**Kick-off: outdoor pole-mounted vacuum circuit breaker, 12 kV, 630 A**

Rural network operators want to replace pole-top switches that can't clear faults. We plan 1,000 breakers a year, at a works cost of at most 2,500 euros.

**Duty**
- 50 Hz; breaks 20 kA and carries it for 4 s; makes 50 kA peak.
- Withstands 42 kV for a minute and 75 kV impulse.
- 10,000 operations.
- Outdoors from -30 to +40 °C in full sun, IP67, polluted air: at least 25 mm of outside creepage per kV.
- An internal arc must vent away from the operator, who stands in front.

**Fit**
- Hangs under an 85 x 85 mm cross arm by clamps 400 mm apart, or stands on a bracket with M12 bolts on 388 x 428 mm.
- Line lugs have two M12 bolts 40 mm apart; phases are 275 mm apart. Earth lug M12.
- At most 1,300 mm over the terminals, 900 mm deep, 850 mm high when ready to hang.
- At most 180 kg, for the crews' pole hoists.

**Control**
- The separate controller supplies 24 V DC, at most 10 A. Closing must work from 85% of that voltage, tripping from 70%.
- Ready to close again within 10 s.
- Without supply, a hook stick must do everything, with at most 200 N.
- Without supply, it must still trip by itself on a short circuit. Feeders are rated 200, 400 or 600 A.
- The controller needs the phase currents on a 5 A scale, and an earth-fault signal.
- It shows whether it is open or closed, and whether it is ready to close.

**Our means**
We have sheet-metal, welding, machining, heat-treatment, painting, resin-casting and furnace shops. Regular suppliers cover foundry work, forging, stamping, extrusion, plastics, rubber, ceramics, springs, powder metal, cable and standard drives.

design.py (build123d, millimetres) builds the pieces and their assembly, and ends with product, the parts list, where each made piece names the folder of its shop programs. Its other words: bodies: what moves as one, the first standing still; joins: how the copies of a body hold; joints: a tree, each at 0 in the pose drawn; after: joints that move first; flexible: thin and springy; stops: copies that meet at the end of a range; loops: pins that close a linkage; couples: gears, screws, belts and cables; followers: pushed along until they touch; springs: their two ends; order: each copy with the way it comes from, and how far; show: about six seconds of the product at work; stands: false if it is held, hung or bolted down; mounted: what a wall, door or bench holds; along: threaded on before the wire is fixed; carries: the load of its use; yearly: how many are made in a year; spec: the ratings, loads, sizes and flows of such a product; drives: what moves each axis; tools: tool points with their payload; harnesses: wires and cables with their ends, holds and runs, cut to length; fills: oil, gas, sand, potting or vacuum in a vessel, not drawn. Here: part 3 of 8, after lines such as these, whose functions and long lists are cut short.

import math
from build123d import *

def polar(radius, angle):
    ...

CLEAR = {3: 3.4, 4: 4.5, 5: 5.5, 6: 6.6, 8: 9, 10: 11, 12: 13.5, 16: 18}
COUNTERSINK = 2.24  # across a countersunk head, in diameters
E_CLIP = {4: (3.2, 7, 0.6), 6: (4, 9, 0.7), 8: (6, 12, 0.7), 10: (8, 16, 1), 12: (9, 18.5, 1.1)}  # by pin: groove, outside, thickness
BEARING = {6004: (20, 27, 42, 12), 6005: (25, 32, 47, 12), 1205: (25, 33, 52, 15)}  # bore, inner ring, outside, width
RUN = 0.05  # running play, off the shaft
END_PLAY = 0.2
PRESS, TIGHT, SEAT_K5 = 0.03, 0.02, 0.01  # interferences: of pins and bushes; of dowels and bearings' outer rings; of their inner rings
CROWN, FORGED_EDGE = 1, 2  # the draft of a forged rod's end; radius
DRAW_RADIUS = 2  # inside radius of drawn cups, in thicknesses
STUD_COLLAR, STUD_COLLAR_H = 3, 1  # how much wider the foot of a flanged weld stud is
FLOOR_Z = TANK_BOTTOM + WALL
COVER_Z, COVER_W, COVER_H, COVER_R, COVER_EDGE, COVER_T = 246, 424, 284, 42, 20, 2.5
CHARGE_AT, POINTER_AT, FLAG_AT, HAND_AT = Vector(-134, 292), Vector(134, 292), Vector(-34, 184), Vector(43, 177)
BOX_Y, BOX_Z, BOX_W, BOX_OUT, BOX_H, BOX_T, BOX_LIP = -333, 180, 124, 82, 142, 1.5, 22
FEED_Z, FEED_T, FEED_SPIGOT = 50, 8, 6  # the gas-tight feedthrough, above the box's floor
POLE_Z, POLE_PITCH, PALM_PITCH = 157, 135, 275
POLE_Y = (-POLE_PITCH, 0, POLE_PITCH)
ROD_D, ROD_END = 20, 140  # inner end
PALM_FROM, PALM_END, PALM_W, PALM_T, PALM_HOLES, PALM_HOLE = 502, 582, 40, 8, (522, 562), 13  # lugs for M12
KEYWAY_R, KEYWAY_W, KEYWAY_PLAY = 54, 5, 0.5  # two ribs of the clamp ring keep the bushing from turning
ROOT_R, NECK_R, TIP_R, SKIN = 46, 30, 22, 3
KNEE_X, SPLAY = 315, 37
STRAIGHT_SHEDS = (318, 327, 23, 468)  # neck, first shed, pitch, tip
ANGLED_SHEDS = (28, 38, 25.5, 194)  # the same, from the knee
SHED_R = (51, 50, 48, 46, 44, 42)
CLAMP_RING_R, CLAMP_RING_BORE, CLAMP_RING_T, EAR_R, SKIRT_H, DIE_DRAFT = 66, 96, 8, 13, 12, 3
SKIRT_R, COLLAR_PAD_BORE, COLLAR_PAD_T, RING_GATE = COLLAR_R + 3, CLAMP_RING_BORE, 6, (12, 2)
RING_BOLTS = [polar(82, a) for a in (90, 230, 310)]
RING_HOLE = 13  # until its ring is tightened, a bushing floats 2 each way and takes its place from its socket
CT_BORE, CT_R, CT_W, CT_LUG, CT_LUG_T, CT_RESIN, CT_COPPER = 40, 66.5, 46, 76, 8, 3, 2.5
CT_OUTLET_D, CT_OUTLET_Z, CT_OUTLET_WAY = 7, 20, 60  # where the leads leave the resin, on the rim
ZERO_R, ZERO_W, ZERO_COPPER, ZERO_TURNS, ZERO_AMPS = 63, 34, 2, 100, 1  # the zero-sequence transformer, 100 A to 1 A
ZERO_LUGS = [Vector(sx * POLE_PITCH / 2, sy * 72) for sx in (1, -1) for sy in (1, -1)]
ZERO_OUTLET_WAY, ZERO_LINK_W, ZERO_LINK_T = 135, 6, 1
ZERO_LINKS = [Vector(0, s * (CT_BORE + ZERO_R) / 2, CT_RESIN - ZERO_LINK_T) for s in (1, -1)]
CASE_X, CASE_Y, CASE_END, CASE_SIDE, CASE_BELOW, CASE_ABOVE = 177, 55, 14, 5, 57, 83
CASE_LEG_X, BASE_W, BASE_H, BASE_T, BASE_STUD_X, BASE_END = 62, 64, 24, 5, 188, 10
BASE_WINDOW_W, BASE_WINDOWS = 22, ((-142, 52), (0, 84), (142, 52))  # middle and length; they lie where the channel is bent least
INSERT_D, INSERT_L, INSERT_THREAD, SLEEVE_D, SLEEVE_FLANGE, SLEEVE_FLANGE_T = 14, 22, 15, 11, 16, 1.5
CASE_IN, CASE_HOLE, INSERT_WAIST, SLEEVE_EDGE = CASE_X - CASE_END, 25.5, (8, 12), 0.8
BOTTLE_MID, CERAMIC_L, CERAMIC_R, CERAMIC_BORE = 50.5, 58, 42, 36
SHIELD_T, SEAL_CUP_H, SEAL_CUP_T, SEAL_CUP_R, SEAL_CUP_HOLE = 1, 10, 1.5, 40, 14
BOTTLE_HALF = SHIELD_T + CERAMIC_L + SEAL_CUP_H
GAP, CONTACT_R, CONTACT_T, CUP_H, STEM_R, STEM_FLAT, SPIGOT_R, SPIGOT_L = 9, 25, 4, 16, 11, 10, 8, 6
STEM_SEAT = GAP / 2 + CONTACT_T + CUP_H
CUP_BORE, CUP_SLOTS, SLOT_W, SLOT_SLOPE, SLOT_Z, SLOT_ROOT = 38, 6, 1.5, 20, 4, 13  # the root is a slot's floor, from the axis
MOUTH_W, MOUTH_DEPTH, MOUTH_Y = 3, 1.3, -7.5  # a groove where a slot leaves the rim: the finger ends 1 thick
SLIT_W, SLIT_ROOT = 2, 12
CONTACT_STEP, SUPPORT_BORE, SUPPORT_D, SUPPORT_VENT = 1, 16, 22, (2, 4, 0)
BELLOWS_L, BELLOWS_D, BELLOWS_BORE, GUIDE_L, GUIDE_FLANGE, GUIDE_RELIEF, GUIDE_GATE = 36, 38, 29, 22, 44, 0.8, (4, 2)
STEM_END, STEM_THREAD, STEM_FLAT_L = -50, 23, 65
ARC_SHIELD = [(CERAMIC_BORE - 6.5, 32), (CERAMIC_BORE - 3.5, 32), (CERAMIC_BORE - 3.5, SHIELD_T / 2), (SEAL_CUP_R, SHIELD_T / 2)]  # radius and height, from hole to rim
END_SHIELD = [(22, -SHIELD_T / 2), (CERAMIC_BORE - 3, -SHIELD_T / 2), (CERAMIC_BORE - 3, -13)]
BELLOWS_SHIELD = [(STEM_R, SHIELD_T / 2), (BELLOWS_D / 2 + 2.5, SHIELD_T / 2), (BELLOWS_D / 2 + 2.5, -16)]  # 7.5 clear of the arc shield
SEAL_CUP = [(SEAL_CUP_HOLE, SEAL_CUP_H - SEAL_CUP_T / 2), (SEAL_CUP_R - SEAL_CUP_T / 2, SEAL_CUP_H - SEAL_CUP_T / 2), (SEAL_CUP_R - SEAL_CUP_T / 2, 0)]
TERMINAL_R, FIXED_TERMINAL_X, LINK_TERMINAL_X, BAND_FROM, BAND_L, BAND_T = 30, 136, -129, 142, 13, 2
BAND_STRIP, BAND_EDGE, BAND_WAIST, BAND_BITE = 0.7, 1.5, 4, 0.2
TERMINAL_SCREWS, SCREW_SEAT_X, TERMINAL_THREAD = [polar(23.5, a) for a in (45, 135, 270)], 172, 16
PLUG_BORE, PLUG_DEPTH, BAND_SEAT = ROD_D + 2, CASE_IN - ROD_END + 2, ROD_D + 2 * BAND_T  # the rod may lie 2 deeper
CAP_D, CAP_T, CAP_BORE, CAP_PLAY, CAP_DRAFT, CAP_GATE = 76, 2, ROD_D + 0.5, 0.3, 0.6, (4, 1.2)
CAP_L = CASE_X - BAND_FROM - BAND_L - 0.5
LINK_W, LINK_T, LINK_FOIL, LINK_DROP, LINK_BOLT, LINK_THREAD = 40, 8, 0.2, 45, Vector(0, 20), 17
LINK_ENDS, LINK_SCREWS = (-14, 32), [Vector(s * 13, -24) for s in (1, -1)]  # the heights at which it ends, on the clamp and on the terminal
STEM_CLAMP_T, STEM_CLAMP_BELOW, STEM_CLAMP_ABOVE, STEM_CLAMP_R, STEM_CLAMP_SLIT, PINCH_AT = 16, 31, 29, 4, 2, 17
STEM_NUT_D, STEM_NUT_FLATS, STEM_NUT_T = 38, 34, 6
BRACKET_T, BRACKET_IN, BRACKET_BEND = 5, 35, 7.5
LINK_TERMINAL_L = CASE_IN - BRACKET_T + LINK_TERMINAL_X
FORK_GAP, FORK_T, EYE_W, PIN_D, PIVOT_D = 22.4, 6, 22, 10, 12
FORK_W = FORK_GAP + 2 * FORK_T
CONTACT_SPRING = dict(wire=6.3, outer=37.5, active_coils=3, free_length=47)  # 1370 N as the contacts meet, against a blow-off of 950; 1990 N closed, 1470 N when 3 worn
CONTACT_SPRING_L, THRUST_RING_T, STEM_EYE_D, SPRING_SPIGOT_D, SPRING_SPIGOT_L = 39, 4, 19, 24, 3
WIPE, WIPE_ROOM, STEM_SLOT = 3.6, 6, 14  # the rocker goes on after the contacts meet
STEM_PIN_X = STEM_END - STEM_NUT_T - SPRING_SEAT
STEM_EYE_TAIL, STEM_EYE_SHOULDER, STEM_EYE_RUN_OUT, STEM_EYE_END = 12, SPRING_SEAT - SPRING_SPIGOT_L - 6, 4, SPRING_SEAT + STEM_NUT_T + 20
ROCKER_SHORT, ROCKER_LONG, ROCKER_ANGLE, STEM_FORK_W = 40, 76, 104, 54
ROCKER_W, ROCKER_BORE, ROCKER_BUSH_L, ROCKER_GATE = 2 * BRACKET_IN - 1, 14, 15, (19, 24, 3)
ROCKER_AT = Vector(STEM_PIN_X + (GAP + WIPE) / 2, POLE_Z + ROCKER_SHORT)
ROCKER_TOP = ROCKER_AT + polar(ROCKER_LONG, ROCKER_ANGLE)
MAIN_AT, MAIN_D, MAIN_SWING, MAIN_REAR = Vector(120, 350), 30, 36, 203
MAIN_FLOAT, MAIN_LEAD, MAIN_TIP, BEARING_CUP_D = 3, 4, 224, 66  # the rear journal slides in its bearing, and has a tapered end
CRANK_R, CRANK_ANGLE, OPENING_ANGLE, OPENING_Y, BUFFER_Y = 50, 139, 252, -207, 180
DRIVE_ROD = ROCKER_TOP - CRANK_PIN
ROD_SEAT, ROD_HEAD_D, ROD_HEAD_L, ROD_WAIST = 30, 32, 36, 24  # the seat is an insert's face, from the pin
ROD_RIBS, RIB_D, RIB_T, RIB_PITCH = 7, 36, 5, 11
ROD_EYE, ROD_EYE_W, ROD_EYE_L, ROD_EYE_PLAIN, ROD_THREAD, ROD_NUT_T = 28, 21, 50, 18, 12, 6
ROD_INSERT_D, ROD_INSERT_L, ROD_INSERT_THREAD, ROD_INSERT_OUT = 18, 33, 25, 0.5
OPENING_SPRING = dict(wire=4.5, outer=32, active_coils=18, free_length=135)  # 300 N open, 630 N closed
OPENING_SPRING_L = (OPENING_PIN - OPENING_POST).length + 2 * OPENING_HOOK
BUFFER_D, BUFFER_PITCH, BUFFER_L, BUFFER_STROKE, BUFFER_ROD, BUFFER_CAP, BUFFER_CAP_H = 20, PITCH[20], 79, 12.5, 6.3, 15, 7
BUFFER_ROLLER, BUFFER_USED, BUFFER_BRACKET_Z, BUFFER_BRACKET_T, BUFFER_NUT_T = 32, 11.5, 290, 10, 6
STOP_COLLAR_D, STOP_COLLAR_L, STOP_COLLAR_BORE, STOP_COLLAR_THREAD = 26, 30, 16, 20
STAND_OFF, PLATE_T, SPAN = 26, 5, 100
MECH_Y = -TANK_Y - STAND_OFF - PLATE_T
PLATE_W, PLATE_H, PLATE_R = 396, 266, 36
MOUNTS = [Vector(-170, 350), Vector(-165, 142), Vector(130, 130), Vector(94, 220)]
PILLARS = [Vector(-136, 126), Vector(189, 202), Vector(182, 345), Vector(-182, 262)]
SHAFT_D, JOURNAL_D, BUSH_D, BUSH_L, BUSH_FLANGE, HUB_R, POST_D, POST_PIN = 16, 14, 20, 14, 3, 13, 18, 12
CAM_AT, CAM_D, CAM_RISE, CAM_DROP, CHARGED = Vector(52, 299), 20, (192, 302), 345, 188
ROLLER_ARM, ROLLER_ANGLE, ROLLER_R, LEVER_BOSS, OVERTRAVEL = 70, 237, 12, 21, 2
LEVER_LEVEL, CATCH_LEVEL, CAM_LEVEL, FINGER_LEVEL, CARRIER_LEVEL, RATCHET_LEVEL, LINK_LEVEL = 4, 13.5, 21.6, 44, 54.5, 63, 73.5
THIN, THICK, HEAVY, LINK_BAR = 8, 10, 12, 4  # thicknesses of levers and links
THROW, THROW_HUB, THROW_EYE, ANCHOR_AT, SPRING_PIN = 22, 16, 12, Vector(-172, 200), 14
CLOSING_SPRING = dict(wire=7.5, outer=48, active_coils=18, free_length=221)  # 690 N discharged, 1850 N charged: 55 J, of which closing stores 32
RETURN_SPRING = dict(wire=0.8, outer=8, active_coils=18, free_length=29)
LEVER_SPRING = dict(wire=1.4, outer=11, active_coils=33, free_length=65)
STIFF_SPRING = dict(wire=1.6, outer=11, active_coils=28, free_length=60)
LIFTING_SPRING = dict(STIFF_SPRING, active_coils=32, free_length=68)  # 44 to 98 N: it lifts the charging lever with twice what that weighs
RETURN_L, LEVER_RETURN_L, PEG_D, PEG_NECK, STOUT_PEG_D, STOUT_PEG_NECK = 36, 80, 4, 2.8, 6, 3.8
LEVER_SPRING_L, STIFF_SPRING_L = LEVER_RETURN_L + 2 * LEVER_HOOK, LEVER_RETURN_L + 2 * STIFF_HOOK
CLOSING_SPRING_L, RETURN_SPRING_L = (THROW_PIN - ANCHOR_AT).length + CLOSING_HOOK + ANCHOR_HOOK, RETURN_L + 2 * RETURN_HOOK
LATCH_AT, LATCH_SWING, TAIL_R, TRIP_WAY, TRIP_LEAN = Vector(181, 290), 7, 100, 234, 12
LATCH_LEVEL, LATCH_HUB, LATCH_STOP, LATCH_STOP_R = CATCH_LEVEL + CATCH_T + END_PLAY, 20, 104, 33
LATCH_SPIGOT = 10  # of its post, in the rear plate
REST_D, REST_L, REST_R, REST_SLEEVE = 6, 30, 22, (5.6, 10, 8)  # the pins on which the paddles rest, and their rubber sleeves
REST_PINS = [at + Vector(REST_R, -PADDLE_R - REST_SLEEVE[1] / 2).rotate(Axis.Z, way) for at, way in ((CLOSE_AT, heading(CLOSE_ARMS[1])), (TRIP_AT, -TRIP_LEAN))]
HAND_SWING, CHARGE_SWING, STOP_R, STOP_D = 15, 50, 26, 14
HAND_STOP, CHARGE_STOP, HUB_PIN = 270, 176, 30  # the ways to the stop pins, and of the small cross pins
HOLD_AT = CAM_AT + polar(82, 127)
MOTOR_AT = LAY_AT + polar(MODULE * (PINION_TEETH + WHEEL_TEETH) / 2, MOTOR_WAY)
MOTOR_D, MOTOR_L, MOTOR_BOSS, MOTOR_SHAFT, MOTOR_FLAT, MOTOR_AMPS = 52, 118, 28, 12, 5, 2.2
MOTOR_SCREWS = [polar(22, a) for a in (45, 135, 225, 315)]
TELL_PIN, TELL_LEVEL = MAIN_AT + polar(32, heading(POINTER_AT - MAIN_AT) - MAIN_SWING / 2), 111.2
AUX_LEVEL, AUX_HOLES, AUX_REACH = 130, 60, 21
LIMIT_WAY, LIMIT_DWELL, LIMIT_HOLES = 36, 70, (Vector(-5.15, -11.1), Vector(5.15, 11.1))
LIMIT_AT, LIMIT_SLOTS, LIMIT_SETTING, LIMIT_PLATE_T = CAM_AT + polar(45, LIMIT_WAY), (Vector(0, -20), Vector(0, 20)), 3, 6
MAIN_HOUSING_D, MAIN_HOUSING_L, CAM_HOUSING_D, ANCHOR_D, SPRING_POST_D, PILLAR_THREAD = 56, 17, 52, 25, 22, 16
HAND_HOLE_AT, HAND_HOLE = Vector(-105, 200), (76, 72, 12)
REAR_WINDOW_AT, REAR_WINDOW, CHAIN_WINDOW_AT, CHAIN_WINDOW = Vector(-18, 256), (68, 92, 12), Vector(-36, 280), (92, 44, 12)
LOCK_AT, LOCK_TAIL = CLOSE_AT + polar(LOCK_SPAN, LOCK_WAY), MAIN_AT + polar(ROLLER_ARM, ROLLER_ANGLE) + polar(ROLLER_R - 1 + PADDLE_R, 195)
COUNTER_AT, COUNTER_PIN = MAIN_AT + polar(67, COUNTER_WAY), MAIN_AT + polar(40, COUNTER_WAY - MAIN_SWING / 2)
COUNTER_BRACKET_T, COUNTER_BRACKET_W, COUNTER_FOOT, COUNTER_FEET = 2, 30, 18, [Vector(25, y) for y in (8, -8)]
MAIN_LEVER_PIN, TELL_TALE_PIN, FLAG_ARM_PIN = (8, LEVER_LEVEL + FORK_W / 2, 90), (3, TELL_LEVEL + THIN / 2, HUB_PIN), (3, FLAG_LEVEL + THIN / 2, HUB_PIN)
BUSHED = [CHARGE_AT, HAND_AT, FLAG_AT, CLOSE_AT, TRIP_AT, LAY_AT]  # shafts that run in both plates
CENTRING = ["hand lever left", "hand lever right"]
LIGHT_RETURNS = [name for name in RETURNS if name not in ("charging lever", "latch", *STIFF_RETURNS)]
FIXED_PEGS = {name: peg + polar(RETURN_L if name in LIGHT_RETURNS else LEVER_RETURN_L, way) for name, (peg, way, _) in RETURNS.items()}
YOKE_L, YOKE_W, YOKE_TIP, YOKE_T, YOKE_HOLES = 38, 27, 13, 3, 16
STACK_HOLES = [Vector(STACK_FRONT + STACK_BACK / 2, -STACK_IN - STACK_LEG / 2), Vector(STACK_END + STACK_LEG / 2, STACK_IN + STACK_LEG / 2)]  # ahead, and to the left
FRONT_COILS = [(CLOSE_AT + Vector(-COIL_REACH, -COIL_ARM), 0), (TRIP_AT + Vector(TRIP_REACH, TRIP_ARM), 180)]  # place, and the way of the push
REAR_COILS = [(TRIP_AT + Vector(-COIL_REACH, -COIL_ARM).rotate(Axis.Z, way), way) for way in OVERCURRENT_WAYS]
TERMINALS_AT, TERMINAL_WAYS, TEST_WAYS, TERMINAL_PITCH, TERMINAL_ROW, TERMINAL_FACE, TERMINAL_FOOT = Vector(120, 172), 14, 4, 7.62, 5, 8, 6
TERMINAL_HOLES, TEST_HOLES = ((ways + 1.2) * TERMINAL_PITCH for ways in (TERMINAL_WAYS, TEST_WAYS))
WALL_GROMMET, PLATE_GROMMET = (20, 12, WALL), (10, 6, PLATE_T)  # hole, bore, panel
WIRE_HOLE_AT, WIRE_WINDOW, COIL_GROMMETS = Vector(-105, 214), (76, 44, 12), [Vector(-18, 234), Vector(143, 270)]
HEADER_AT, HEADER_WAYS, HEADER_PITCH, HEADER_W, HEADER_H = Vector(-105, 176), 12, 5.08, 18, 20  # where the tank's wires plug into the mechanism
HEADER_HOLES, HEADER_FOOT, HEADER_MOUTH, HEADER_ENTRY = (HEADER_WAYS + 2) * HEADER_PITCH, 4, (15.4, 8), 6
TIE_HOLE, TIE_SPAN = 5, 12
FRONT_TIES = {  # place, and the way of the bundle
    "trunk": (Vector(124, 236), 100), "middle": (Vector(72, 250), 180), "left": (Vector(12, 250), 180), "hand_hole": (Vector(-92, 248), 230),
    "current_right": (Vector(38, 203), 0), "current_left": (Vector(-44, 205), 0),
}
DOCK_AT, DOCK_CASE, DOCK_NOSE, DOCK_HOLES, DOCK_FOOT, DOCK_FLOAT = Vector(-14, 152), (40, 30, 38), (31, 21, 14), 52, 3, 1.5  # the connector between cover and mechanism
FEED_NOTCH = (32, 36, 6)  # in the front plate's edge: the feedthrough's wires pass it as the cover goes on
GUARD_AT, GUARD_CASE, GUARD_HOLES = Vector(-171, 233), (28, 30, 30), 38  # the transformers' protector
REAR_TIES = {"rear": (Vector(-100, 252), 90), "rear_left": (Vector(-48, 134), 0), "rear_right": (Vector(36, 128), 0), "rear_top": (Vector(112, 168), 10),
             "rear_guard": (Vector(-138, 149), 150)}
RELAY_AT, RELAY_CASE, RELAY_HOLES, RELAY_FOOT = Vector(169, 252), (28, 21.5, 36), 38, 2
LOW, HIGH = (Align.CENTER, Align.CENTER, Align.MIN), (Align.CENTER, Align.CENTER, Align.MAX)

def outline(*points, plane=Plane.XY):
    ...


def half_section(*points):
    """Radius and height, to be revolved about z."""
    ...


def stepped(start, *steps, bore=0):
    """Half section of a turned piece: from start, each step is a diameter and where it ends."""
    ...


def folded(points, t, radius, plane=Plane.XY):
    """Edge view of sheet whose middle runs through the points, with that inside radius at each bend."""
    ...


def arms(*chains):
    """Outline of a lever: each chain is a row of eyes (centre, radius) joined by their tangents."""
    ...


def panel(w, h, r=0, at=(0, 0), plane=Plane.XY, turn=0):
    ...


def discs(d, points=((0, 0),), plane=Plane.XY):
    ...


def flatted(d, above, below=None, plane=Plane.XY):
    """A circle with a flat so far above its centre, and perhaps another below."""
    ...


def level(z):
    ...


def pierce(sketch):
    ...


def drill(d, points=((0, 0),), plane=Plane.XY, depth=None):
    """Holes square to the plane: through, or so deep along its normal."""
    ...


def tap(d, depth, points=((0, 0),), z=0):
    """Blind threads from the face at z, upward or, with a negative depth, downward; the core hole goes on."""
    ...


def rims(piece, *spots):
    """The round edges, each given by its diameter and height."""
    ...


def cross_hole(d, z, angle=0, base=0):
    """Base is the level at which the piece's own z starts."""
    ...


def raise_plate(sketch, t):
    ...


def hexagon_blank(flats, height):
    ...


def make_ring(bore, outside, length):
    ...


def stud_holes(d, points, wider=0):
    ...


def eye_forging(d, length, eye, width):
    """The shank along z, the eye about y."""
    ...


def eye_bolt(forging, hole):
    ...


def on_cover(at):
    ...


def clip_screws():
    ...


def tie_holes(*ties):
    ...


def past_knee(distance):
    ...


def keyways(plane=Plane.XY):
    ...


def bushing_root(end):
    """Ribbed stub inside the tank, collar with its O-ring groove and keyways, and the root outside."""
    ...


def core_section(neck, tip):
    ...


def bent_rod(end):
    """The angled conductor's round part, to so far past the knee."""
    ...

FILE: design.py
def make_angled_bushing():
    neck, _, _, tip = ANGLED_SHEDS
    start = KNEE_X - 28
    with BuildPart() as bushing:
        bushing_root(start)
        elbow = Plane((3, 0, KNEE_X - 2)).rotated((0, SPLAY / 2, 0))
        loft([discs(2 * ROOT_R, plane=level(start)), discs(80, plane=elbow), discs(2 * NECK_R, plane=past_knee(neck))])
        revolve(past_knee(0).location * core_section(neck, tip), Axis(past_knee(0).origin, past_knee(0).z_dir))
        add(bent_rod(tip + 10), mode=Mode.SUBTRACT)
    return bushing.part


def make_sheds(neck, first, pitch, tip):
    def trunk(z):
        return NECK_R + (TIP_R - NECK_R) * (z - neck) / (tip - neck), z

    points = [(NECK_R - SKIN, neck), trunk(neck)]
    for k, r in enumerate(SHED_R):
        z = first + k * pitch
        points += [trunk(z - 3.5), (r, z - 2), (r, z + 2), trunk(z + 9)]
    with BuildPart() as sheds:
        with BuildSketch(Plane.XZ) as section:
            with BuildLine():
                Polyline(*points, trunk(tip), (TIP_R - SKIN, tip), close=True)
            make_face()
            fillet(section.vertices().filter_by(lambda v: v.X > NECK_R + 1), 1.8)
            fillet(section.vertices().filter_by(lambda v: v.X < NECK_R + 1 and neck + 1 < v.Y < tip - 1), 3)
        revolve(axis=Axis.Z)
    return sheds.part


def make_straight_sheds():
    return make_sheds(*STRAIGHT_SHEDS)


def make_angled_sheds():
    return make_sheds(*ANGLED_SHEDS)


def forge_ends(forging, round_end, *corners):
    """Crowns the inner end, and flattens the outer one to a palm; its first and last corners face the round rod."""
    chamfer(rims(forging, (ROD_D, ROD_END)), 2)
    revolve(half_section((0, ROD_END), (ROD_D / 2, ROD_END), (ROD_D / 2, ROD_END + CROWN)), Axis.Z, mode=Mode.SUBTRACT)
    with BuildPart() as palm:
        extrude(outline(*corners, plane=Plane.XZ), PALM_T / 2, both=True)
        root = palm.faces().sort_by(lambda f: (f.center() - round_end.origin).length)[0]
        fillet(palm.edges() - root.edges(), FORGED_EDGE)
    add(palm.part)
    extrude(discs(ROD_D, plane=round_end), 2, taper=30)
    flat_end = round_end.offset((root.center() - round_end.origin).length)
    loft([panel(ROD_D - 0.4, ROD_D - 0.4, ROD_D / 2 - 0.5, plane=round_end), panel(PALM_W, PALM_T, FORGED_EDGE, plane=flat_end)], ruled=True)


def straight_forging():
    round_end, half = PALM_FROM - 20, PALM_W / 2
    with BuildPart() as forging:
        revolve(stepped(ROD_END, (ROD_D, round_end)), Axis.Z)
        forge_ends(forging, level(round_end), (half, PALM_FROM), (half, PALM_END), (-half, PALM_END), (-half, PALM_FROM))
    return forging.part


def angled_forging():
    aside, half = PALM_PITCH - POLE_PITCH, PALM_W / 2
    reach = aside / math.sin(math.radians(SPLAY))
    corner, mitre = past_knee(reach).origin.Z, half * math.tan(math.radians(SPLAY / 2))
    flat = past_knee(reach - 8)
    near, far = (flat.from_local_coords((s * half, 0)) for s in (-1, 1))
    with BuildPart() as forging:
        add(bent_rod(reach - 26))
        forge_ends(forging, past_knee(reach - 26), (far.X, far.Z), (aside + half, corner - mitre), (aside + half, PALM_END),
                   (aside - half, PALM_END), (aside - half, corner + mitre), (near.X, near.Z))
    return forging.part


def drilled_palm(forging, aside):
    with BuildPart() as conductor:
        add(forging)
        drill(PALM_HOLE, [(aside, z) for z in PALM_HOLES], Plane.XZ)
    return conductor.part


def make_straight_conductor():
    return drilled_palm(straight_forging(), 0)


def make_angled_conductor():
    return drilled_palm(angled_forging(), PALM_PITCH - POLE_PITCH)


def make_clamp_ring():
    """Die cast, parted at z = 0, where it bears on the bushing's collar; a skirt reaches back over the collar."""
    lean = math.tan(math.radians(DIE_DRAFT))
    bore, skirt, outside = CLAMP_RING_BORE / 2, SKIRT_R, CLAMP_RING_R - 0.8
    with BuildPart() as ring:
        with BuildSketch() as flange:
            Circle(CLAMP_RING_R)
            add(arms(*[[(bolt * 0.6, 30), (bolt, EAR_R)] for bolt in RING_BOLTS]))
            fillet(flange.vertices().filter_by(lambda v: abs(Vector(v).length - CLAMP_RING_R) < 1e-3 and abs(v.Y) > 1), 10)
        extrude(amount=CLAMP_RING_T, taper=DIE_DRAFT)
        revolve(half_section((skirt, 0), (outside, 0), (outside - SKIRT_H * lean, -SKIRT_H), (skirt + SKIRT_H * lean, -SKIRT_H)), Axis.Z)
        Cone(bore, bore + CLAMP_RING_T * lean, CLAMP_RING_T, align=LOW, mode=Mode.SUBTRACT)
        fillet(rims(ring, (2 * skirt, 0)), 1.5)
        fillet(rims(ring, (2 * outside, 0)), 0.6)
        fillet(ring.edges().group_by(Axis.Z)[-1], 1.5)
        tip, root = KEYWAY_R + KEYWAY_PLAY, skirt + 2
        for s in (1, -1):
            extrude(panel(root - tip, KEYWAY_W - 2 * KEYWAY_PLAY, 1.5, (s * (tip + root) / 2, 0)), -SKIRT_H, taper=DIE_DRAFT)
        extrude(panel(*RING_GATE, plane=Plane.YZ.offset(CLAMP_RING_R + 0.1)), -2)  # the trimmed gate
        with Locations(*RING_BOLTS):
            Cone(RING_HOLE / 2, RING_HOLE / 2 + CLAMP_RING_T * lean, CLAMP_RING_T, align=LOW, mode=Mode.SUBTRACT)
    return ring.part


def make_collar_pad():
    """Squeezed 1.2 between clamp ring and collar, it presses with 6 kN and keeps the metal off the resin"""
    with BuildPart() as pad:
        revolve(stepped(0, (2 * SKIRT_R - 1, COLLAR_PAD_T), bore=COLLAR_PAD_BORE), Axis.Z)
        pierce(keyways())
    return pad.part


def ct_section(inset, r=CT_R, width=CT_W):
    return stepped(inset, (2 * (r - inset), width - inset), bore=2 * (CT_BORE + inset))


def ct_outlet(r, way, d=CT_OUTLET_D):
    """The room of the leads that are cast in, from the core to the rim."""
    with BuildPart(mode=Mode.PRIVATE) as leads:
        extrude(discs(d, plane=Plane(polar(r, way) + Vector(0, 0, CT_OUTLET_Z), z_dir=polar(1, way))), (r - CT_BORE) / 2, both=True)
    return leads.part


def ring_core(r, width, copper):
    with BuildPart() as core:
        revolve(ct_section(CT_RESIN + copper, r, width), Axis.Z)
    return core.part


def ring_winding(r, width, copper, way):
    """Its turns leave a gap round the leads, which the resin fills."""
    with BuildPart() as winding:
        revolve(ct_section(CT_RESIN, r, width), Axis.Z)
        revolve(ct_section(CT_RESIN + copper, r, width), Axis.Z, mode=Mode.SUBTRACT)
        add(ct_outlet(r, way, CT_OUTLET_D + 1), mode=Mode.SUBTRACT)
    return winding.part


def make_ct_core():
    return ring_core(CT_R, CT_W, CT_COPPER)


def make_ct_winding():
    return ring_winding(CT_R, CT_W, CT_COPPER, CT_OUTLET_WAY)


def make_ct_case():
    """The winding's start and its three taps come out as insulated leads: no secondary lies bare in the tank."""
    lugs, inserts = [(0, s * CT_LUG) for s in (1, -1)], [make_ct_core(), make_ct_winding(), ct_outlet(CT_R, CT_OUTLET_WAY)]
    with BuildPart() as case:
        raise_plate(arms([(lugs[0], 10), ((0, 0), 30), (lugs[1], 10)]), CT_LUG_T)
        revolve(ct_section(0), Axis.Z)
        drill(2 * CT_BORE)
        stud_holes(6, lugs)
        for insert in inserts:
            add(insert, mode=Mode.SUBTRACT)
    return case.part


def make_zero_core():
    """Each bushing has a ring of its own, so no flux crosses a window: 0.05 T at 630 A, 1.7 T at 20 kA."""
    return ring_core(ZERO_R, ZERO_W, ZERO_COPPER)


def make_zero_winding():
    return ring_winding(ZERO_R, ZERO_W, ZERO_COPPER, ZERO_OUTLET_WAY)


def make_zero_link():
    """One joins the three windings' starts, the other their ends: balanced currents circle among them, and only the sum reaches the leads."""
    with BuildPart() as link:
        extrude(panel(2 * POLE_PITCH, ZERO_LINK_W), ZERO_LINK_T)
    return link.part


def make_zero_case():
    rings, link = [(y, 0) for y in POLE_Y], make_zero_link()
    core, winding = make_zero_core(), make_zero_winding()
    with BuildPart() as case:
        raise_plate(arms(*[[(lug, 10), ((lug.X, 0), 30)] for lug in ZERO_LUGS]), CT_LUG_T)
        extrude(panel(2 * POLE_PITCH, 2 * (ZERO_R - CT_RESIN)), CT_LUG_T)
        extrude(discs(2 * ZERO_R, rings), ZERO_W)
        drill(2 * CT_BORE, rings)
        stud_holes(6, ZERO_LUGS)
        with Locations(*rings):
            add(core, mode=Mode.SUBTRACT)
            add(winding, mode=Mode.SUBTRACT)
        with Locations(*ZERO_LINKS):
            add(link, mode=Mode.SUBTRACT)
        with Locations(rings[0]):
            add(ct_outlet(ZERO_R, ZERO_OUTLET_WAY), mode=Mode.SUBTRACT)
    return case.part


# ---- Vacuum interrupters: z is the axis
def make_ceramic():
    with BuildPart() as ceramic:
        revolve(stepped(0, (2 * CERAMIC_R, CERAMIC_L), bore=2 * CERAMIC_BORE), Axis.Z)
        chamfer(ceramic.edges().filter_by(GeomType.CIRCLE), 0.8)
        with Locations(*[(0, 0, CERAMIC_L / 2 + 11 * k) for k in range(-2, 3)]):
            Torus(CERAMIC_R + 2.5, 4, mode=Mode.SUBTRACT)
    return ceramic.part


def drawn_cup(points, t):
    with BuildPart() as cup:
        revolve(folded(points, t, DRAW_RADIUS * t, Plane.XZ), Axis.Z)
    return cup.part


def make_seal_cup():
    return drawn_cup(SEAL_CUP, SEAL_CUP_T)


def make_arc_shield():
    """Two of them, flange to flange between the ceramics, surround the contacts; the soft copper yields as the braze cools."""
    return drawn_cup(ARC_SHIELD, SHIELD_T)


def make_end_shield():
    """It takes the field off the seam between ceramic and end cap."""
    return drawn_cup(END_SHIELD, SHIELD_T)


def make_bellows_shield():
    return drawn_cup(BELLOWS_SHIELD, SHIELD_T)


def make_bellows():
    return make_ring(BELLOWS_BORE, BELLOWS_D, BELLOWS_L)


def make_contact():
    """A step on its back centres it in the cup. Its slits go on from the cup's slots, and bar the eddy currents that would weaken the field."""
    with BuildPart() as contact:
        revolve(stepped(0, (2 * CONTACT_R, CONTACT_T), (CUP_BORE - 2 * RUN, CONTACT_T + CONTACT_STEP)), Axis.Z)
        fillet(rims(contact, (2 * CONTACT_R, 0)), 2)
        with BuildSketch():
            with PolarLocations(CONTACT_R, CUP_SLOTS, 180 / CUP_SLOTS):
                SlotOverall(2 * (CONTACT_R - SLIT_ROOT), SLIT_W)
        extrude(amount=CONTACT_T + CONTACT_STEP, mode=Mode.SUBTRACT)
    return contact.part


def make_contact_support():
    """Round the stem's spigot, it bears the closing blow that the slotted cup can't. A cross hole vents it."""
    with BuildPart() as support:
        revolve(stepped(0, (SUPPORT_D, CUP_H - SPIGOT_L - CONTACT_STEP), bore=SUPPORT_BORE), Axis.Z)
        cross_hole(*SUPPORT_VENT)
    return support.part


def make_contact_cup():
    """Slanted slots, each overlapping the next, wind the current round the axis; its field, 6 mT a kA, keeps the arc diffuse."""
    with BuildPart() as cup:
        revolve(stepped(0, (2 * CONTACT_R, CUP_H), bore=2 * SPIGOT_R), Axis.Z)
        fillet(cup.edges().filter_by(GeomType.CIRCLE).group_by(SortBy.RADIUS)[-1].sort_by(Axis.Z)[-1], 3)
        drill(CUP_BORE, depth=CUP_H - SPIGOT_L)
        with PolarLocations(CONTACT_R, CUP_SLOTS):
            with Locations(Location((0, 0, SLOT_Z), (SLOT_SLOPE, 0, 0))):
                Box(2 * (CONTACT_R - SLOT_ROOT), 2 * CONTACT_R, SLOT_W, mode=Mode.SUBTRACT)
            with Locations((0, MOUTH_Y)):
                Box(2 * (CONTACT_R - SLOT_ROOT), MOUTH_W, MOUTH_DEPTH, align=LOW, mode=Mode.SUBTRACT)
    return cup.part


def make_fixed_stem():
    """From the middle of the bottle."""
    tip, flange, end = STEM_SEAT - SPIGOT_L - 2, 2 * TERMINAL_R - 2, FIXED_TERMINAL_X - BOTTLE_MID
    with BuildPart() as stem:
        revolve(stepped(tip, (2 * SPIGOT_R - RUN, STEM_SEAT), (2 * STEM_R, BOTTLE_HALF - 4), (2 * SEAL_CUP_HOLE - RUN, BOTTLE_HALF), (34, BOTTLE_HALF + 4), (flange, end)), Axis.Z)
        chamfer(rims(stem, (2 * SPIGOT_R - RUN, tip), (2 * SEAL_CUP_HOLE - RUN, BOTTLE_HALF - 4)), 0.8)
        fillet(rims(stem, (flange, BOTTLE_HALF + 4), (flange, end)), 2)
        drill(6, TERMINAL_SCREWS)
    return stem.part


def make_moving_stem():
    """From the middle of the bottle; the flat keeps the bellows from twisting."""
    tip, end = STEM_SEAT - SPIGOT_L - 2, BOTTLE_MID - STEM_END
    with BuildPart() as stem:
        revolve(stepped(tip, (2 * SPIGOT_R - RUN, STEM_SEAT), (28, BOTTLE_HALF - SEAL_CUP_T - BELLOWS_L - SHIELD_T), (2 * STEM_R - RUN, end)), Axis.Z)
        chamfer(rims(stem, (2 * SPIGOT_R - RUN, tip), (2 * STEM_R - RUN, end)), 0.5)
        extrude(panel(30, 4, at=(0, STEM_FLAT + 2), plane=level(end)), -STEM_FLAT_L, mode=Mode.SUBTRACT)
        tap(12, -STEM_THREAD, z=end)
    return stem.part


def make_guide_bush():
    """Moulded, parted under its flange; the bore guides at the flange and opens toward the contacts."""
    with BuildPart() as bush:
        extrude(discs(GUIDE_FLANGE), 3, taper=2)
        extrude(panel(*GUIDE_GATE, at=(0, GUIDE_GATE[1] / 2), plane=Plane.YZ), GUIDE_FLANGE / 2 + 0.2)
        extrude(discs(2 * SEAL_CUP_HOLE - 0.1), -GUIDE_L, taper=1)
        Torus(SEAL_CUP_HOLE - 0.05 + GUIDE_RELIEF, GUIDE_RELIEF, mode=Mode.SUBTRACT)
        bore = flatted(2 * STEM_R + 0.15, STEM_FLAT + 0.1)
        extrude(bore, 3, mode=Mode.SUBTRACT)
        extrude(bore, -GUIDE_L, taper=-0.6, mode=Mode.SUBTRACT)
    return bush.part


# ---- Poles
def terminal_blank(terminal, length, back):
    """The plug socket opens at z = 0, so far short of the box's end wall."""
    revolve(stepped(0, (2 * TERMINAL_R, length)), Axis.Z)
    drill(PLUG_BORE, depth=PLUG_DEPTH - back)
    drill(BAND_SEAT, depth=CASE_IN - back - BAND_FROM)
    fillet(rims(terminal, (2 * TERMINAL_R, 0), (2 * TERMINAL_R, length)), 2)
    chamfer(rims(terminal, (BAND_SEAT, 0)), 0.5)


def make_contact_band():
    """Its edges lie in the socket's bore, and its louvres bow in between them and press on the rod; they are drawn as one"""
    groove, waist = ROD_D / 2 + BAND_T, ROD_D / 2 - BAND_BITE + BAND_STRIP
    back = [(groove, 0), (groove, BAND_EDGE), (waist, (BAND_L - BAND_WAIST) / 2)]
    back += [(r, BAND_L - z) for r, z in reversed(back)]
    with BuildPart() as band:
        revolve(half_section(*back, *((r - BAND_STRIP, z) for r, z in reversed(back))), Axis.Z, 340)
    return band.part


def make_terminal_cap():
    """Bedded in silicone on the box, its flange seals the live screws in. Its nose sits in the socket, keeps the band there and guides the rod to 0.4."""
    lean = CAP_L * math.tan(math.radians(CAP_DRAFT))
    bore, nose = CAP_BORE / 2, (BAND_SEAT - CAP_PLAY) / 2
    with BuildPart() as cap:
        revolve(half_section((bore, -CAP_L), (nose, -CAP_L), (nose + lean, 0), (CAP_D / 2, 0), (CAP_D / 2 - lean, CAP_T), (bore + lean, CAP_T)), Axis.Z)
        fillet(rims(cap, (2 * (bore + lean), CAP_T)), CAP_T)
        fillet(rims(cap, (2 * (nose + lean), 0)), CAP_T / 4)
        extrude(panel(*CAP_GATE, at=(0, CAP_GATE[1] / 2), plane=Plane.YZ.offset(CAP_D / 2 + 0.2)), -1)
    return cap.part


def make_fixed_terminal():
    with BuildPart() as terminal:
        terminal_blank(terminal, CASE_IN - FIXED_TERMINAL_X, 0)
        drill(CLEAR[6], TERMINAL_SCREWS)
    return terminal.part


def make_link_terminal():
    with BuildPart() as terminal:
        terminal_blank(terminal, LINK_TERMINAL_L, BRACKET_T)
        tap(6, TERMINAL_THREAD, TERMINAL_SCREWS)
        tap(10, -LINK_THREAD, [LINK_BOLT], LINK_TERMINAL_L)
    return terminal.part


def make_flexible_link():
    """A pack of copper foils, press-welded and silvered at both ends; the stem's axis is x, its end and the clamp's face on x = 0."""
    stem, terminal = -LINK_T / 2, LINK_TERMINAL_X - STEM_END + LINK_T / 2
    with BuildPart() as link:
        extrude(folded([(stem, LINK_ENDS[0]), (stem, -LINK_DROP), (terminal, -LINK_DROP), (terminal, LINK_ENDS[1])], LINK_T, 10, Plane.XZ), LINK_W / 2, both=True)
        drill(STEM_NUT_D + 2, plane=Plane.YZ, depth=-LINK_T)
        drill(CLEAR[6], LINK_SCREWS, Plane.YZ, -LINK_T)
        drill(CLEAR[10], [LINK_BOLT], Plane.YZ.offset(terminal - LINK_T / 2), LINK_T)
    return link.part


def make_stem_clamp():
    """Its bolt draws it shut round the stem, on 850 mm2 of silver. A spanner holds it while the stem's nut is tightened, so that the bellows isn't twisted."""
    with BuildPart() as clamp:
        extrude(panel(LINK_W, STEM_CLAMP_BELOW + STEM_CLAMP_ABOVE, STEM_CLAMP_R, (0, (STEM_CLAMP_ABOVE - STEM_CLAMP_BELOW) / 2)), STEM_CLAMP_T)
        drill(2 * STEM_R)
        drill(6, LINK_SCREWS)
        drill(CLEAR[8], [(PINCH_AT, STEM_CLAMP_T / 2)], Plane.YZ)
        pierce(panel(STEM_CLAMP_SLIT, STEM_CLAMP_ABOVE, at=(0, STEM_CLAMP_ABOVE / 2)))
    return clamp.part


def make_stem_eye():
    """The rocker's pin pulls on the slot's end at z = 0, and pushes through the contact spring. It carries no current."""
    with BuildPart() as eye:
        revolve(stepped(-STEM_EYE_TAIL, (STEM_EYE_D - END_PLAY, STEM_EYE_SHOULDER), (12, STEM_EYE_END)), Axis.Z)
        chamfer(rims(eye, (STEM_EYE_D - END_PLAY, -STEM_EYE_TAIL)), 2)
        chamfer(rims(eye, (12, STEM_EYE_END)), 1.2)
        pierce(panel(PIN_D + STEM_SLOT, PIN_D + 1, (PIN_D + 1) / 2, (0, STEM_SLOT / 2), Plane.XZ, 90))
    return eye.part


def make_stem_nut():
    """It locks the eye once the slot is level, and seats the contact spring."""
    with BuildPart() as nut:
        extrude(flatted(STEM_NUT_D, STEM_NUT_FLATS / 2, STEM_NUT_FLATS / 2), STEM_NUT_T)
        extrude(discs(SPRING_SPIGOT_D), -SPRING_SPIGOT_L)
        drill(12)
    return nut.part


def make_thrust_ring():
    with BuildPart() as ring:
        revolve(stepped(0, (STEM_NUT_D, THRUST_RING_T), (SPRING_SPIGOT_D, THRUST_RING_T + SPRING_SPIGOT_L), bore=STEM_EYE_D), Axis.Z)
    return ring.part


def make_rocker_bracket():
    """Its back lies on x = 0, the pole's axis is x."""
    y, m, pivot = BRACKET_IN + BRACKET_T / 2, BRACKET_T / 2, Vector(CASE_IN + ROCKER_AT.X, ROCKER_SHORT)
    with BuildPart() as bracket:
        raise_plate(folded([(pivot.X + 14, -y), (m, -y), (m, y), (pivot.X + 14, y)], BRACKET_T, BRACKET_BEND, level(-TERMINAL_R)), TERMINAL_R + pivot.Y + 14)
        pierce(outline((24, -TERMINAL_R), (pivot.X + 14, pivot.Y - 10), (pivot.X + 14, -TERMINAL_R), plane=Plane.XZ))
        fillet(bracket.edges().filter_by(Axis.Y).group_by(Axis.X)[-1], 10)
        drill(PIVOT_D, [pivot], Plane.XZ)
        drill(CASE_HOLE, plane=Plane.YZ)
        drill(CLEAR[6], TERMINAL_SCREWS, Plane.YZ)
    return bracket.part


def rocker_eyes():
    return (Vector(STEM_PIN_X, POLE_Z) - ROCKER_AT, STEM_FORK_W), (ROCKER_TOP - ROCKER_AT, FORK_W)


def rocker_casting():
    with BuildPart() as casting:
        revolve(stepped(-ROCKER_W / 2, (21, -STEM_FORK_W / 2 - 3), (28, STEM_FORK_W / 2 + 3), (21, ROCKER_W / 2)), Axis.Z)
        for eye, width in rocker_eyes():
            for z in (-width / 2, width / 2 - FORK_T):
                raise_plate(Pos(0, 0, z) * arms([((0, 0), 12), (eye, 11)]), FORK_T)
        fillet(rims(casting, *[(d, s * (STEM_FORK_W / 2 + 3)) for d in (21, 28) for s in (1, -1)]), 1.5)
        extrude(panel(*ROCKER_GATE, plane=Plane.YZ), 15)
        fillet(casting.edges(Select.NEW), 0.6)
    return casting.part


def make_rocker():
    casting = rocker_casting()
    with BuildPart() as rocker:
        add(casting)
        drill(ROCKER_BORE)
        drill(PIN_D, [eye for eye, _ in rocker_eyes()])
    return rocker.part


def clip_end(d, grip, play=RUN):
    """The steps of a pin's end that takes an E-clip."""
    groove, _, t = E_CLIP[d]
    return (d - play, grip), (groove, grip + t + 0.05), (d - play, grip + t + 2)

def headed_pin(d, grip):
    with BuildPart() as pin:
        revolve(stepped(-2.5, (d + 4, 0), *clip_end(d, grip + END_PLAY)), Axis.Z)
        chamfer(pin.edges().filter_by(GeomType.CIRCLE).sort_by(Axis.Z)[-1], 0.5)
    return pin.part


def make_fork_pin():
    return headed_pin(PIN_D, FORK_W)


def make_stem_pin():
    return headed_pin(PIN_D, STEM_FORK_W)


def make_pivot_pin():
    return headed_pin(PIVOT_D, 2 * (BRACKET_IN + BRACKET_T))


def insert_blank(d, length):
    """The room that an insert takes in the resin; its waist locks it there."""
    with BuildPart() as blank:
        revolve(stepped(0, (d, INSERT_WAIST[0]), (d - 2, INSERT_WAIST[1]), (d, length)), Axis.Z)
    return blank.part


def tapped_insert(blank, thread_d, depth):
    with BuildPart() as insert:
        add(blank)
        tap(thread_d, depth)
    return insert.part


def make_box_insert():
    return tapped_insert(insert_blank(INSERT_D, INSERT_L), 8, INSERT_THREAD)


def sleeve_blank(length):
    """The room that a sleeve takes in the resin; a longer one takes in the screw's head."""
    ledge = SCREW_SEAT_X - SLEEVE_FLANGE_T - CASE_IN
    with BuildPart() as blank:
        revolve(stepped(0, (SLEEVE_D, ledge), (SLEEVE_FLANGE, length)), Axis.Z)
        fillet(rims(blank, (SLEEVE_FLANGE, ledge)), SLEEVE_EDGE)
    return blank.part


def make_box_sleeve():
    """Cast in, it keeps the terminal screws' load off the resin; its flange bears on 7.5 of resin against the pull of the opening stroke."""
    blank = sleeve_blank(SCREW_SEAT_X - CASE_IN)
    with BuildPart() as sleeve:
        add(blank)
        drill(CLEAR[6])
    return sleeve.part


def sleeve_seats():
    return [side(s, CASE_IN, 0, 0) * Pos(at) for s in SIDES for at in TERMINAL_SCREWS]


def make_insulating_box():
    """The pole's axis is x."""
    sole = FLOOR_Z + BASE_T - POLE_Z
    legs, room, sleeve_room = [(s * CASE_LEG_X, 0) for s in (1, -1)], insert_blank(INSERT_D, INSERT_L), sleeve_blank(CASE_END)
    with BuildPart() as box:
        extrude(panel(2 * CASE_X, 2 * CASE_Y, 10, plane=level(-CASE_BELOW)), CASE_BELOW + CASE_ABOVE)
        extrude(panel(2 * CASE_IN, 2 * (CASE_Y - CASE_SIDE), 6, plane=level(CASE_SIDE - CASE_BELOW)), 200, mode=Mode.SUBTRACT)
        cradle = BOTTLE_MID - SHIELD_T - CERAMIC_L + 5
        extrude(panel(6, 2 * CASE_Y - CASE_SIDE, at=(cradle, 0), plane=level(CASE_SIDE - CASE_BELOW)), 32)
        drill(2 * CERAMIC_R + 1, plane=Plane.YZ.offset(cradle - 4), depth=8)
        extrude(discs(36, legs, level(sole)), -CASE_BELOW - sole)
        with Locations(*[(x, y, sole) for x, y in legs]):
            add(room, mode=Mode.SUBTRACT)
        drill(CASE_HOLE, plane=Plane.YZ)
        with Locations(*sleeve_seats()):
            add(sleeve_room, mode=Mode.SUBTRACT)
    return box.part


def make_pole_base():
    """A channel, so stiff that the rod's push tips the pole's sockets only 0.1. The underside, countersunk for the screws' heads and the studs' feet, lies on z = 0."""
    y, m = (BASE_W - BASE_T) / 2, -BASE_T / 2
    with BuildPart() as base:
        extrude(folded([(-y, -BASE_H), (-y, m), (y, m), (y, -BASE_H)], BASE_T, BASE_T, Plane.YZ), BASE_STUD_X + BASE_END, both=True)
        chamfer(base.edges().filter_by(Axis.Y).group_by(Axis.Z)[0], BASE_H / 2)  # the corners pass under the transformers as the pole leaves its studs
        for x, length in BASE_WINDOWS:
            pierce(panel(length, BASE_WINDOW_W, BASE_T, (x, 0)))
        for x, sunk in base_holes():
            with Locations(*pair(Vector(), 2 * x)):
                CounterSinkHole(CLEAR[8] / 2, sunk / 2, counter_sink_angle=90)
    return base.part


def base_holes():
    """From the middle, and across the countersink."""
    return (CASE_LEG_X, COUNTERSINK * 8), (BASE_STUD_X, CLEAR[8] + STUD_COLLAR + 2 * STUD_COLLAR_H)


# ---- Insulating rods: z runs from the crank's pin to the rocker's
def rod_eye_forging():
    return eye_forging(ROD_THREAD, ROD_EYE_L, ROD_EYE, ROD_EYE_W)


def make_rod_eye():
    """Half a turn of it changes the pole's wipe by 0.4."""
    return eye_bolt(rod_eye_forging(), PIN_D)


def make_rod_insert():
    return tapped_insert(insert_blank(ROD_INSERT_D, ROD_INSERT_L), ROD_THREAD, ROD_INSERT_THREAD)


def rod_seats():
    return Location((0, 0, ROD_SEAT)), Location((0, 0, DRIVE_ROD.length - ROD_SEAT), (180, 0, 0))


def make_insulating_rod():
    """A head round each insert, and ribs between them that lengthen the creepage."""
    start, room = ROD_SEAT + ROD_INSERT_OUT, insert_blank(ROD_INSERT_D, ROD_INSERT_L)
    end, first = DRIVE_ROD.length - start, (DRIVE_ROD.length - (ROD_RIBS - 1) * RIB_PITCH - RIB_T) / 2
    ribs = [(d, first + k * RIB_PITCH + z) for k in range(ROD_RIBS) for d, z in ((ROD_WAIST, 0), (RIB_D, RIB_T))]
    with BuildPart() as rod:
        revolve(stepped(start, (ROD_HEAD_D, start + ROD_HEAD_L), *ribs, (ROD_WAIST, end - ROD_HEAD_L), (ROD_HEAD_D, end)), Axis.Z)
        fillet(rod.edges().filter_by(GeomType.CIRCLE), 1.8)
        with Locations(*rod_seats()):
            add(room, mode=Mode.SUBTRACT)
    return rod.part


def spring_bore(spring):
    return spring["outer"] - 2 * spring["wire"]


def make_contact_spring():
    return make_ring(spring_bore(CONTACT_SPRING), CONTACT_SPRING["outer"], CONTACT_SPRING_L)


def hooked_spring(spring, length):
    bore, outer = spring_bore(spring), spring["outer"]
    mean, loop = (bore + outer) / 4, spring["wire"] / 2 + 0.8 * bore
    with BuildPart() as coil:
        revolve(stepped(loop, (outer, length - loop), bore=bore), Axis.Z)
        with Locations(*[Location((0, 0, z), (90, 0, turn)) for z, turn in ((mean, 90), (length - mean, -90))]):
            Torus(mean, spring["wire"] / 2)
        Box(2 * outer, 2 * outer, length, align=LOW, mode=Mode.INTERSECT)
    return coil.part


def make_opening_spring():
    return hooked_spring(OPENING_SPRING, OPENING_SPRING_L)


def make_closing_spring():
    return hooked_spring(CLOSING_SPRING, CLOSING_SPRING_L)


def make_return_spring():
    return hooked_spring(RETURN_SPRING, RETURN_SPRING_L)


def make_lever_spring():
    return hooked_spring(LEVER_SPRING, LEVER_SPRING_L)


def make_stiff_spring():
    return hooked_spring(STIFF_SPRING, STIFF_SPRING_L)


def make_lifting_spring():
    return hooked_spring(LIFTING_SPRING, STIFF_SPRING_L)


def make_peg(length, d=PEG_D, neck=PEG_NECK):
    """A grooved pin whose neck, at z = 0, takes a spring's loop."""
    with BuildPart() as peg:
        revolve(stepped(3 - length, (d + PRESS, -1), (neck, 1), (d, 3)), Axis.Z)
    return peg.part


# ---- Main shaft and buffer; along a shaft, z is the mechanism's level
def make_main_shaft():
    journal, _, _, width = BEARING[6005]
    seat, tip, rear, front, nose = journal + SEAT_K5, MECH_Y - MAIN_TIP, MECH_Y - MAIN_REAR + MAIN_FLOAT, LEVER_LEVEL + FORK_W, TELL_LEVEL + THIN + 1
    with BuildPart() as shaft:
        revolve(stepped(tip + MAIN_LEAD, (journal - TIGHT, rear), (MAIN_D - RUN, -PLATE_T - width), (seat, -PLATE_T), (journal - RUN, front), (JOURNAL_D - RUN, nose)), Axis.Z)
        revolve(half_section((0, tip), ((journal - MAIN_LEAD) / 2, tip), ((journal - TIGHT) / 2, tip + MAIN_LEAD), (0, tip + MAIN_LEAD)), Axis.Z)
        chamfer(rims(shaft, (journal - RUN, front), (JOURNAL_D - RUN, nose)), 1)
        cross_hole(*MAIN_LEVER_PIN)
        cross_hole(*TELL_TALE_PIN)
    return shaft.part


def make_crank_plate():
    with BuildPart() as plate:
        raise_plate(arms([((0, 0), 22), ((CRANK_R, 0), 12)]), FORK_T)
        drill(MAIN_D)
        drill(PIN_D, [(CRANK_R, 0)])
    return plate.part


def make_buffer_roller():
    return make_ring(PIN_D, BUFFER_ROLLER, EYE_W)


def make_buffer_body():
    plain = BUFFER_D - 2 * BUFFER_PITCH
    with BuildPart() as body:
        revolve(stepped(-BUFFER_L, (plain, 8 - BUFFER_L), (BUFFER_D, -3), (plain, 0)), Axis.Z)
        for s in (1, -1):
            extrude(panel(BUFFER_D, 4, at=(0, s * 9.5), plane=level(-BUFFER_L)), 6, mode=Mode.SUBTRACT)  # spanner flats
        drill(BUFFER_ROD + 0.2, depth=-BUFFER_STROKE - 2 * BUFFER_ROD - 2)
    return body.part


def make_buffer_rod():
    top = BUFFER_STROKE + 3 + BUFFER_CAP_H
    with BuildPart() as rod:
        revolve(stepped(-2 * BUFFER_ROD, (BUFFER_ROD, top - BUFFER_CAP_H), (BUFFER_CAP, top)), Axis.Z)
        chamfer(rims(rod, (BUFFER_CAP, top)), 2)
    return rod.part


def make_buffer_nut():
    with BuildPart() as nut:
        hexagon_blank(24, BUFFER_NUT_T)
        drill(BUFFER_D)
    return nut.part


def make_stop_collar():
    """Screwed on the buffer and locked by a nut, it sets the contact gap; its top lies on z = 0."""
    with BuildPart() as collar:
        revolve(stepped(-STOP_COLLAR_L, (STOP_COLLAR_D, 0), bore=STOP_COLLAR_BORE), Axis.Z)
        tap(BUFFER_D, STOP_COLLAR_THREAD, z=-STOP_COLLAR_L)
    return collar.part


# ---- Mechanism frame
def plate_blank(motor_slot):
    """The motor lifts out through a slot in the upper edge."""
    extrude(panel(PLATE_W, PLATE_H, PLATE_R), PLATE_T)
    pierce(panel(motor_slot, MOTOR_D, at=on_cover(MOTOR_AT) + Vector(0, MOTOR_D / 2)))
    drill(CLEAR[8], [on_cover(p) for p in PILLARS])
    drill(BUSH_D, [on_cover(p) for p in BUSHED])
    drill(POST_PIN, [on_cover(p) for p in (HOLD_AT, *stop_pins())])
    drill(BEARING[6004][2] - 5, [on_cover(CAM_AT)])


def overtravel_stop():
    flank = ROLLER_ANGLE + MAIN_SWING + OVERTRAVEL + math.degrees(math.acos((LEVER_BOSS - ROLLER_R + 1) / ROLLER_ARM))
    return MAIN_AT + polar(LEVER_BOSS + STOP_D / 2, flank) + polar(34, flank - 90)


def rear_threads():
    """Each size, and its places."""
    return (3, pair(GUARD_AT, GUARD_HOLES) + pair(HEADER_AT, HEADER_HOLES)), (4, stack_screws())


def make_rear_plate():
    with BuildPart() as plate:
        plate_blank(MOTOR_D + 3)
        pierce(panel(*WIRE_WINDOW, on_cover(WIRE_HOLE_AT)))
        pierce(panel(*REAR_WINDOW, on_cover(REAR_WINDOW_AT)))
        for d, points in ((BEARING[6005][2] - 5, [MAIN_AT]), (MOTOR_D + 3, [MOTOR_AT]), (CLEAR[10], MOUNTS), (CLEAR[8], [ANCHOR_AT, LOCK_AT]),
                          (STOUT_PEG_D, [FIXED_PEGS["latch"], FIXED_PEGS["latch hook"]]), (PEG_D, [FIXED_PEGS["interlock"]]),
                          (TIE_HOLE, tie_holes(*REAR_TIES.values())), (LATCH_SPIGOT, [LATCH_AT]), *rear_threads()):
            drill(d, [on_cover(p) for p in points])
    return plate.part


def pair(centre, apart):
    return [centre + Vector(s * apart / 2, 0) for s in (1, -1)]


def coil_screws():
    return [centre + polar(s * YOKE_HOLES / 2, way) for centre, way in FRONT_COILS for s in (1, -1)]


def stack_screws():
    return [centre + hole.rotate(Axis.Z, way) for centre, way in REAR_COILS for hole in STACK_HOLES]


def limit_screws(holes):
    return [LIMIT_AT + hole.rotate(Axis.Z, LIMIT_WAY) for hole in holes]


def stop_pins():
    return [CHARGE_AT + polar(STOP_R, CHARGE_STOP), HAND_AT + polar(STOP_R, HAND_STOP), overtravel_stop(), LATCH_AT + polar(LATCH_STOP_R, LATCH_STOP)]


def front_threads():
    """Each size, and its places."""
    return ((3, pair(RELAY_AT, RELAY_HOLES)),
            (4, pair(MAIN_AT, AUX_HOLES) + pair(TERMINALS_AT, TERMINAL_HOLES) + [COUNTER_AT + p for p in COUNTER_FEET] + clip_screws()
             + limit_screws(LIMIT_SLOTS) + pair(DOCK_AT, DOCK_HOLES)))


def cut_front_plate():
    pegs = [FIXED_PEGS[name] for name in LIGHT_RETURNS if name not in ("drive pawl", "interlock")]
    stout_pegs = [FIXED_PEGS[name] for name in ("charging lever", *CENTRING)]
    with BuildPart() as plate:
        plate_blank(MOTOR_SHAFT + 1)
        pierce(panel(*HAND_HOLE, on_cover(HAND_HOLE_AT)))
        pierce(panel(*CHAIN_WINDOW, on_cover(CHAIN_WINDOW_AT)))
        pierce(panel(*FEED_NOTCH, (-PLATE_W / 2, BOX_Z + FEED_Z - COVER_Z)))
        for d, points in ((BUSH_D, [POINTER_AT]), (JOURNAL_D + 2, [MAIN_AT]), (SPRING_POST_D, [ANCHOR_AT]), (POST_PIN, [LATCH_AT]), (26, MOUNTS),
                          (REST_D - TIGHT, REST_PINS), (PEG_D, pegs), (STOUT_PEG_D, stout_pegs),
                          (PLATE_GROMMET[0], COIL_GROMMETS), (TIE_HOLE, tie_holes(*FRONT_TIES.values())),
                          (MOTOR_BOSS + 0.1, [MOTOR_AT]), (CLEAR[5], [MOTOR_AT + p for p in MOTOR_SCREWS]), (CLEAR[3], coil_screws()), *front_threads()):
            drill(d, [on_cover(p) for p in points])
    return plate.part
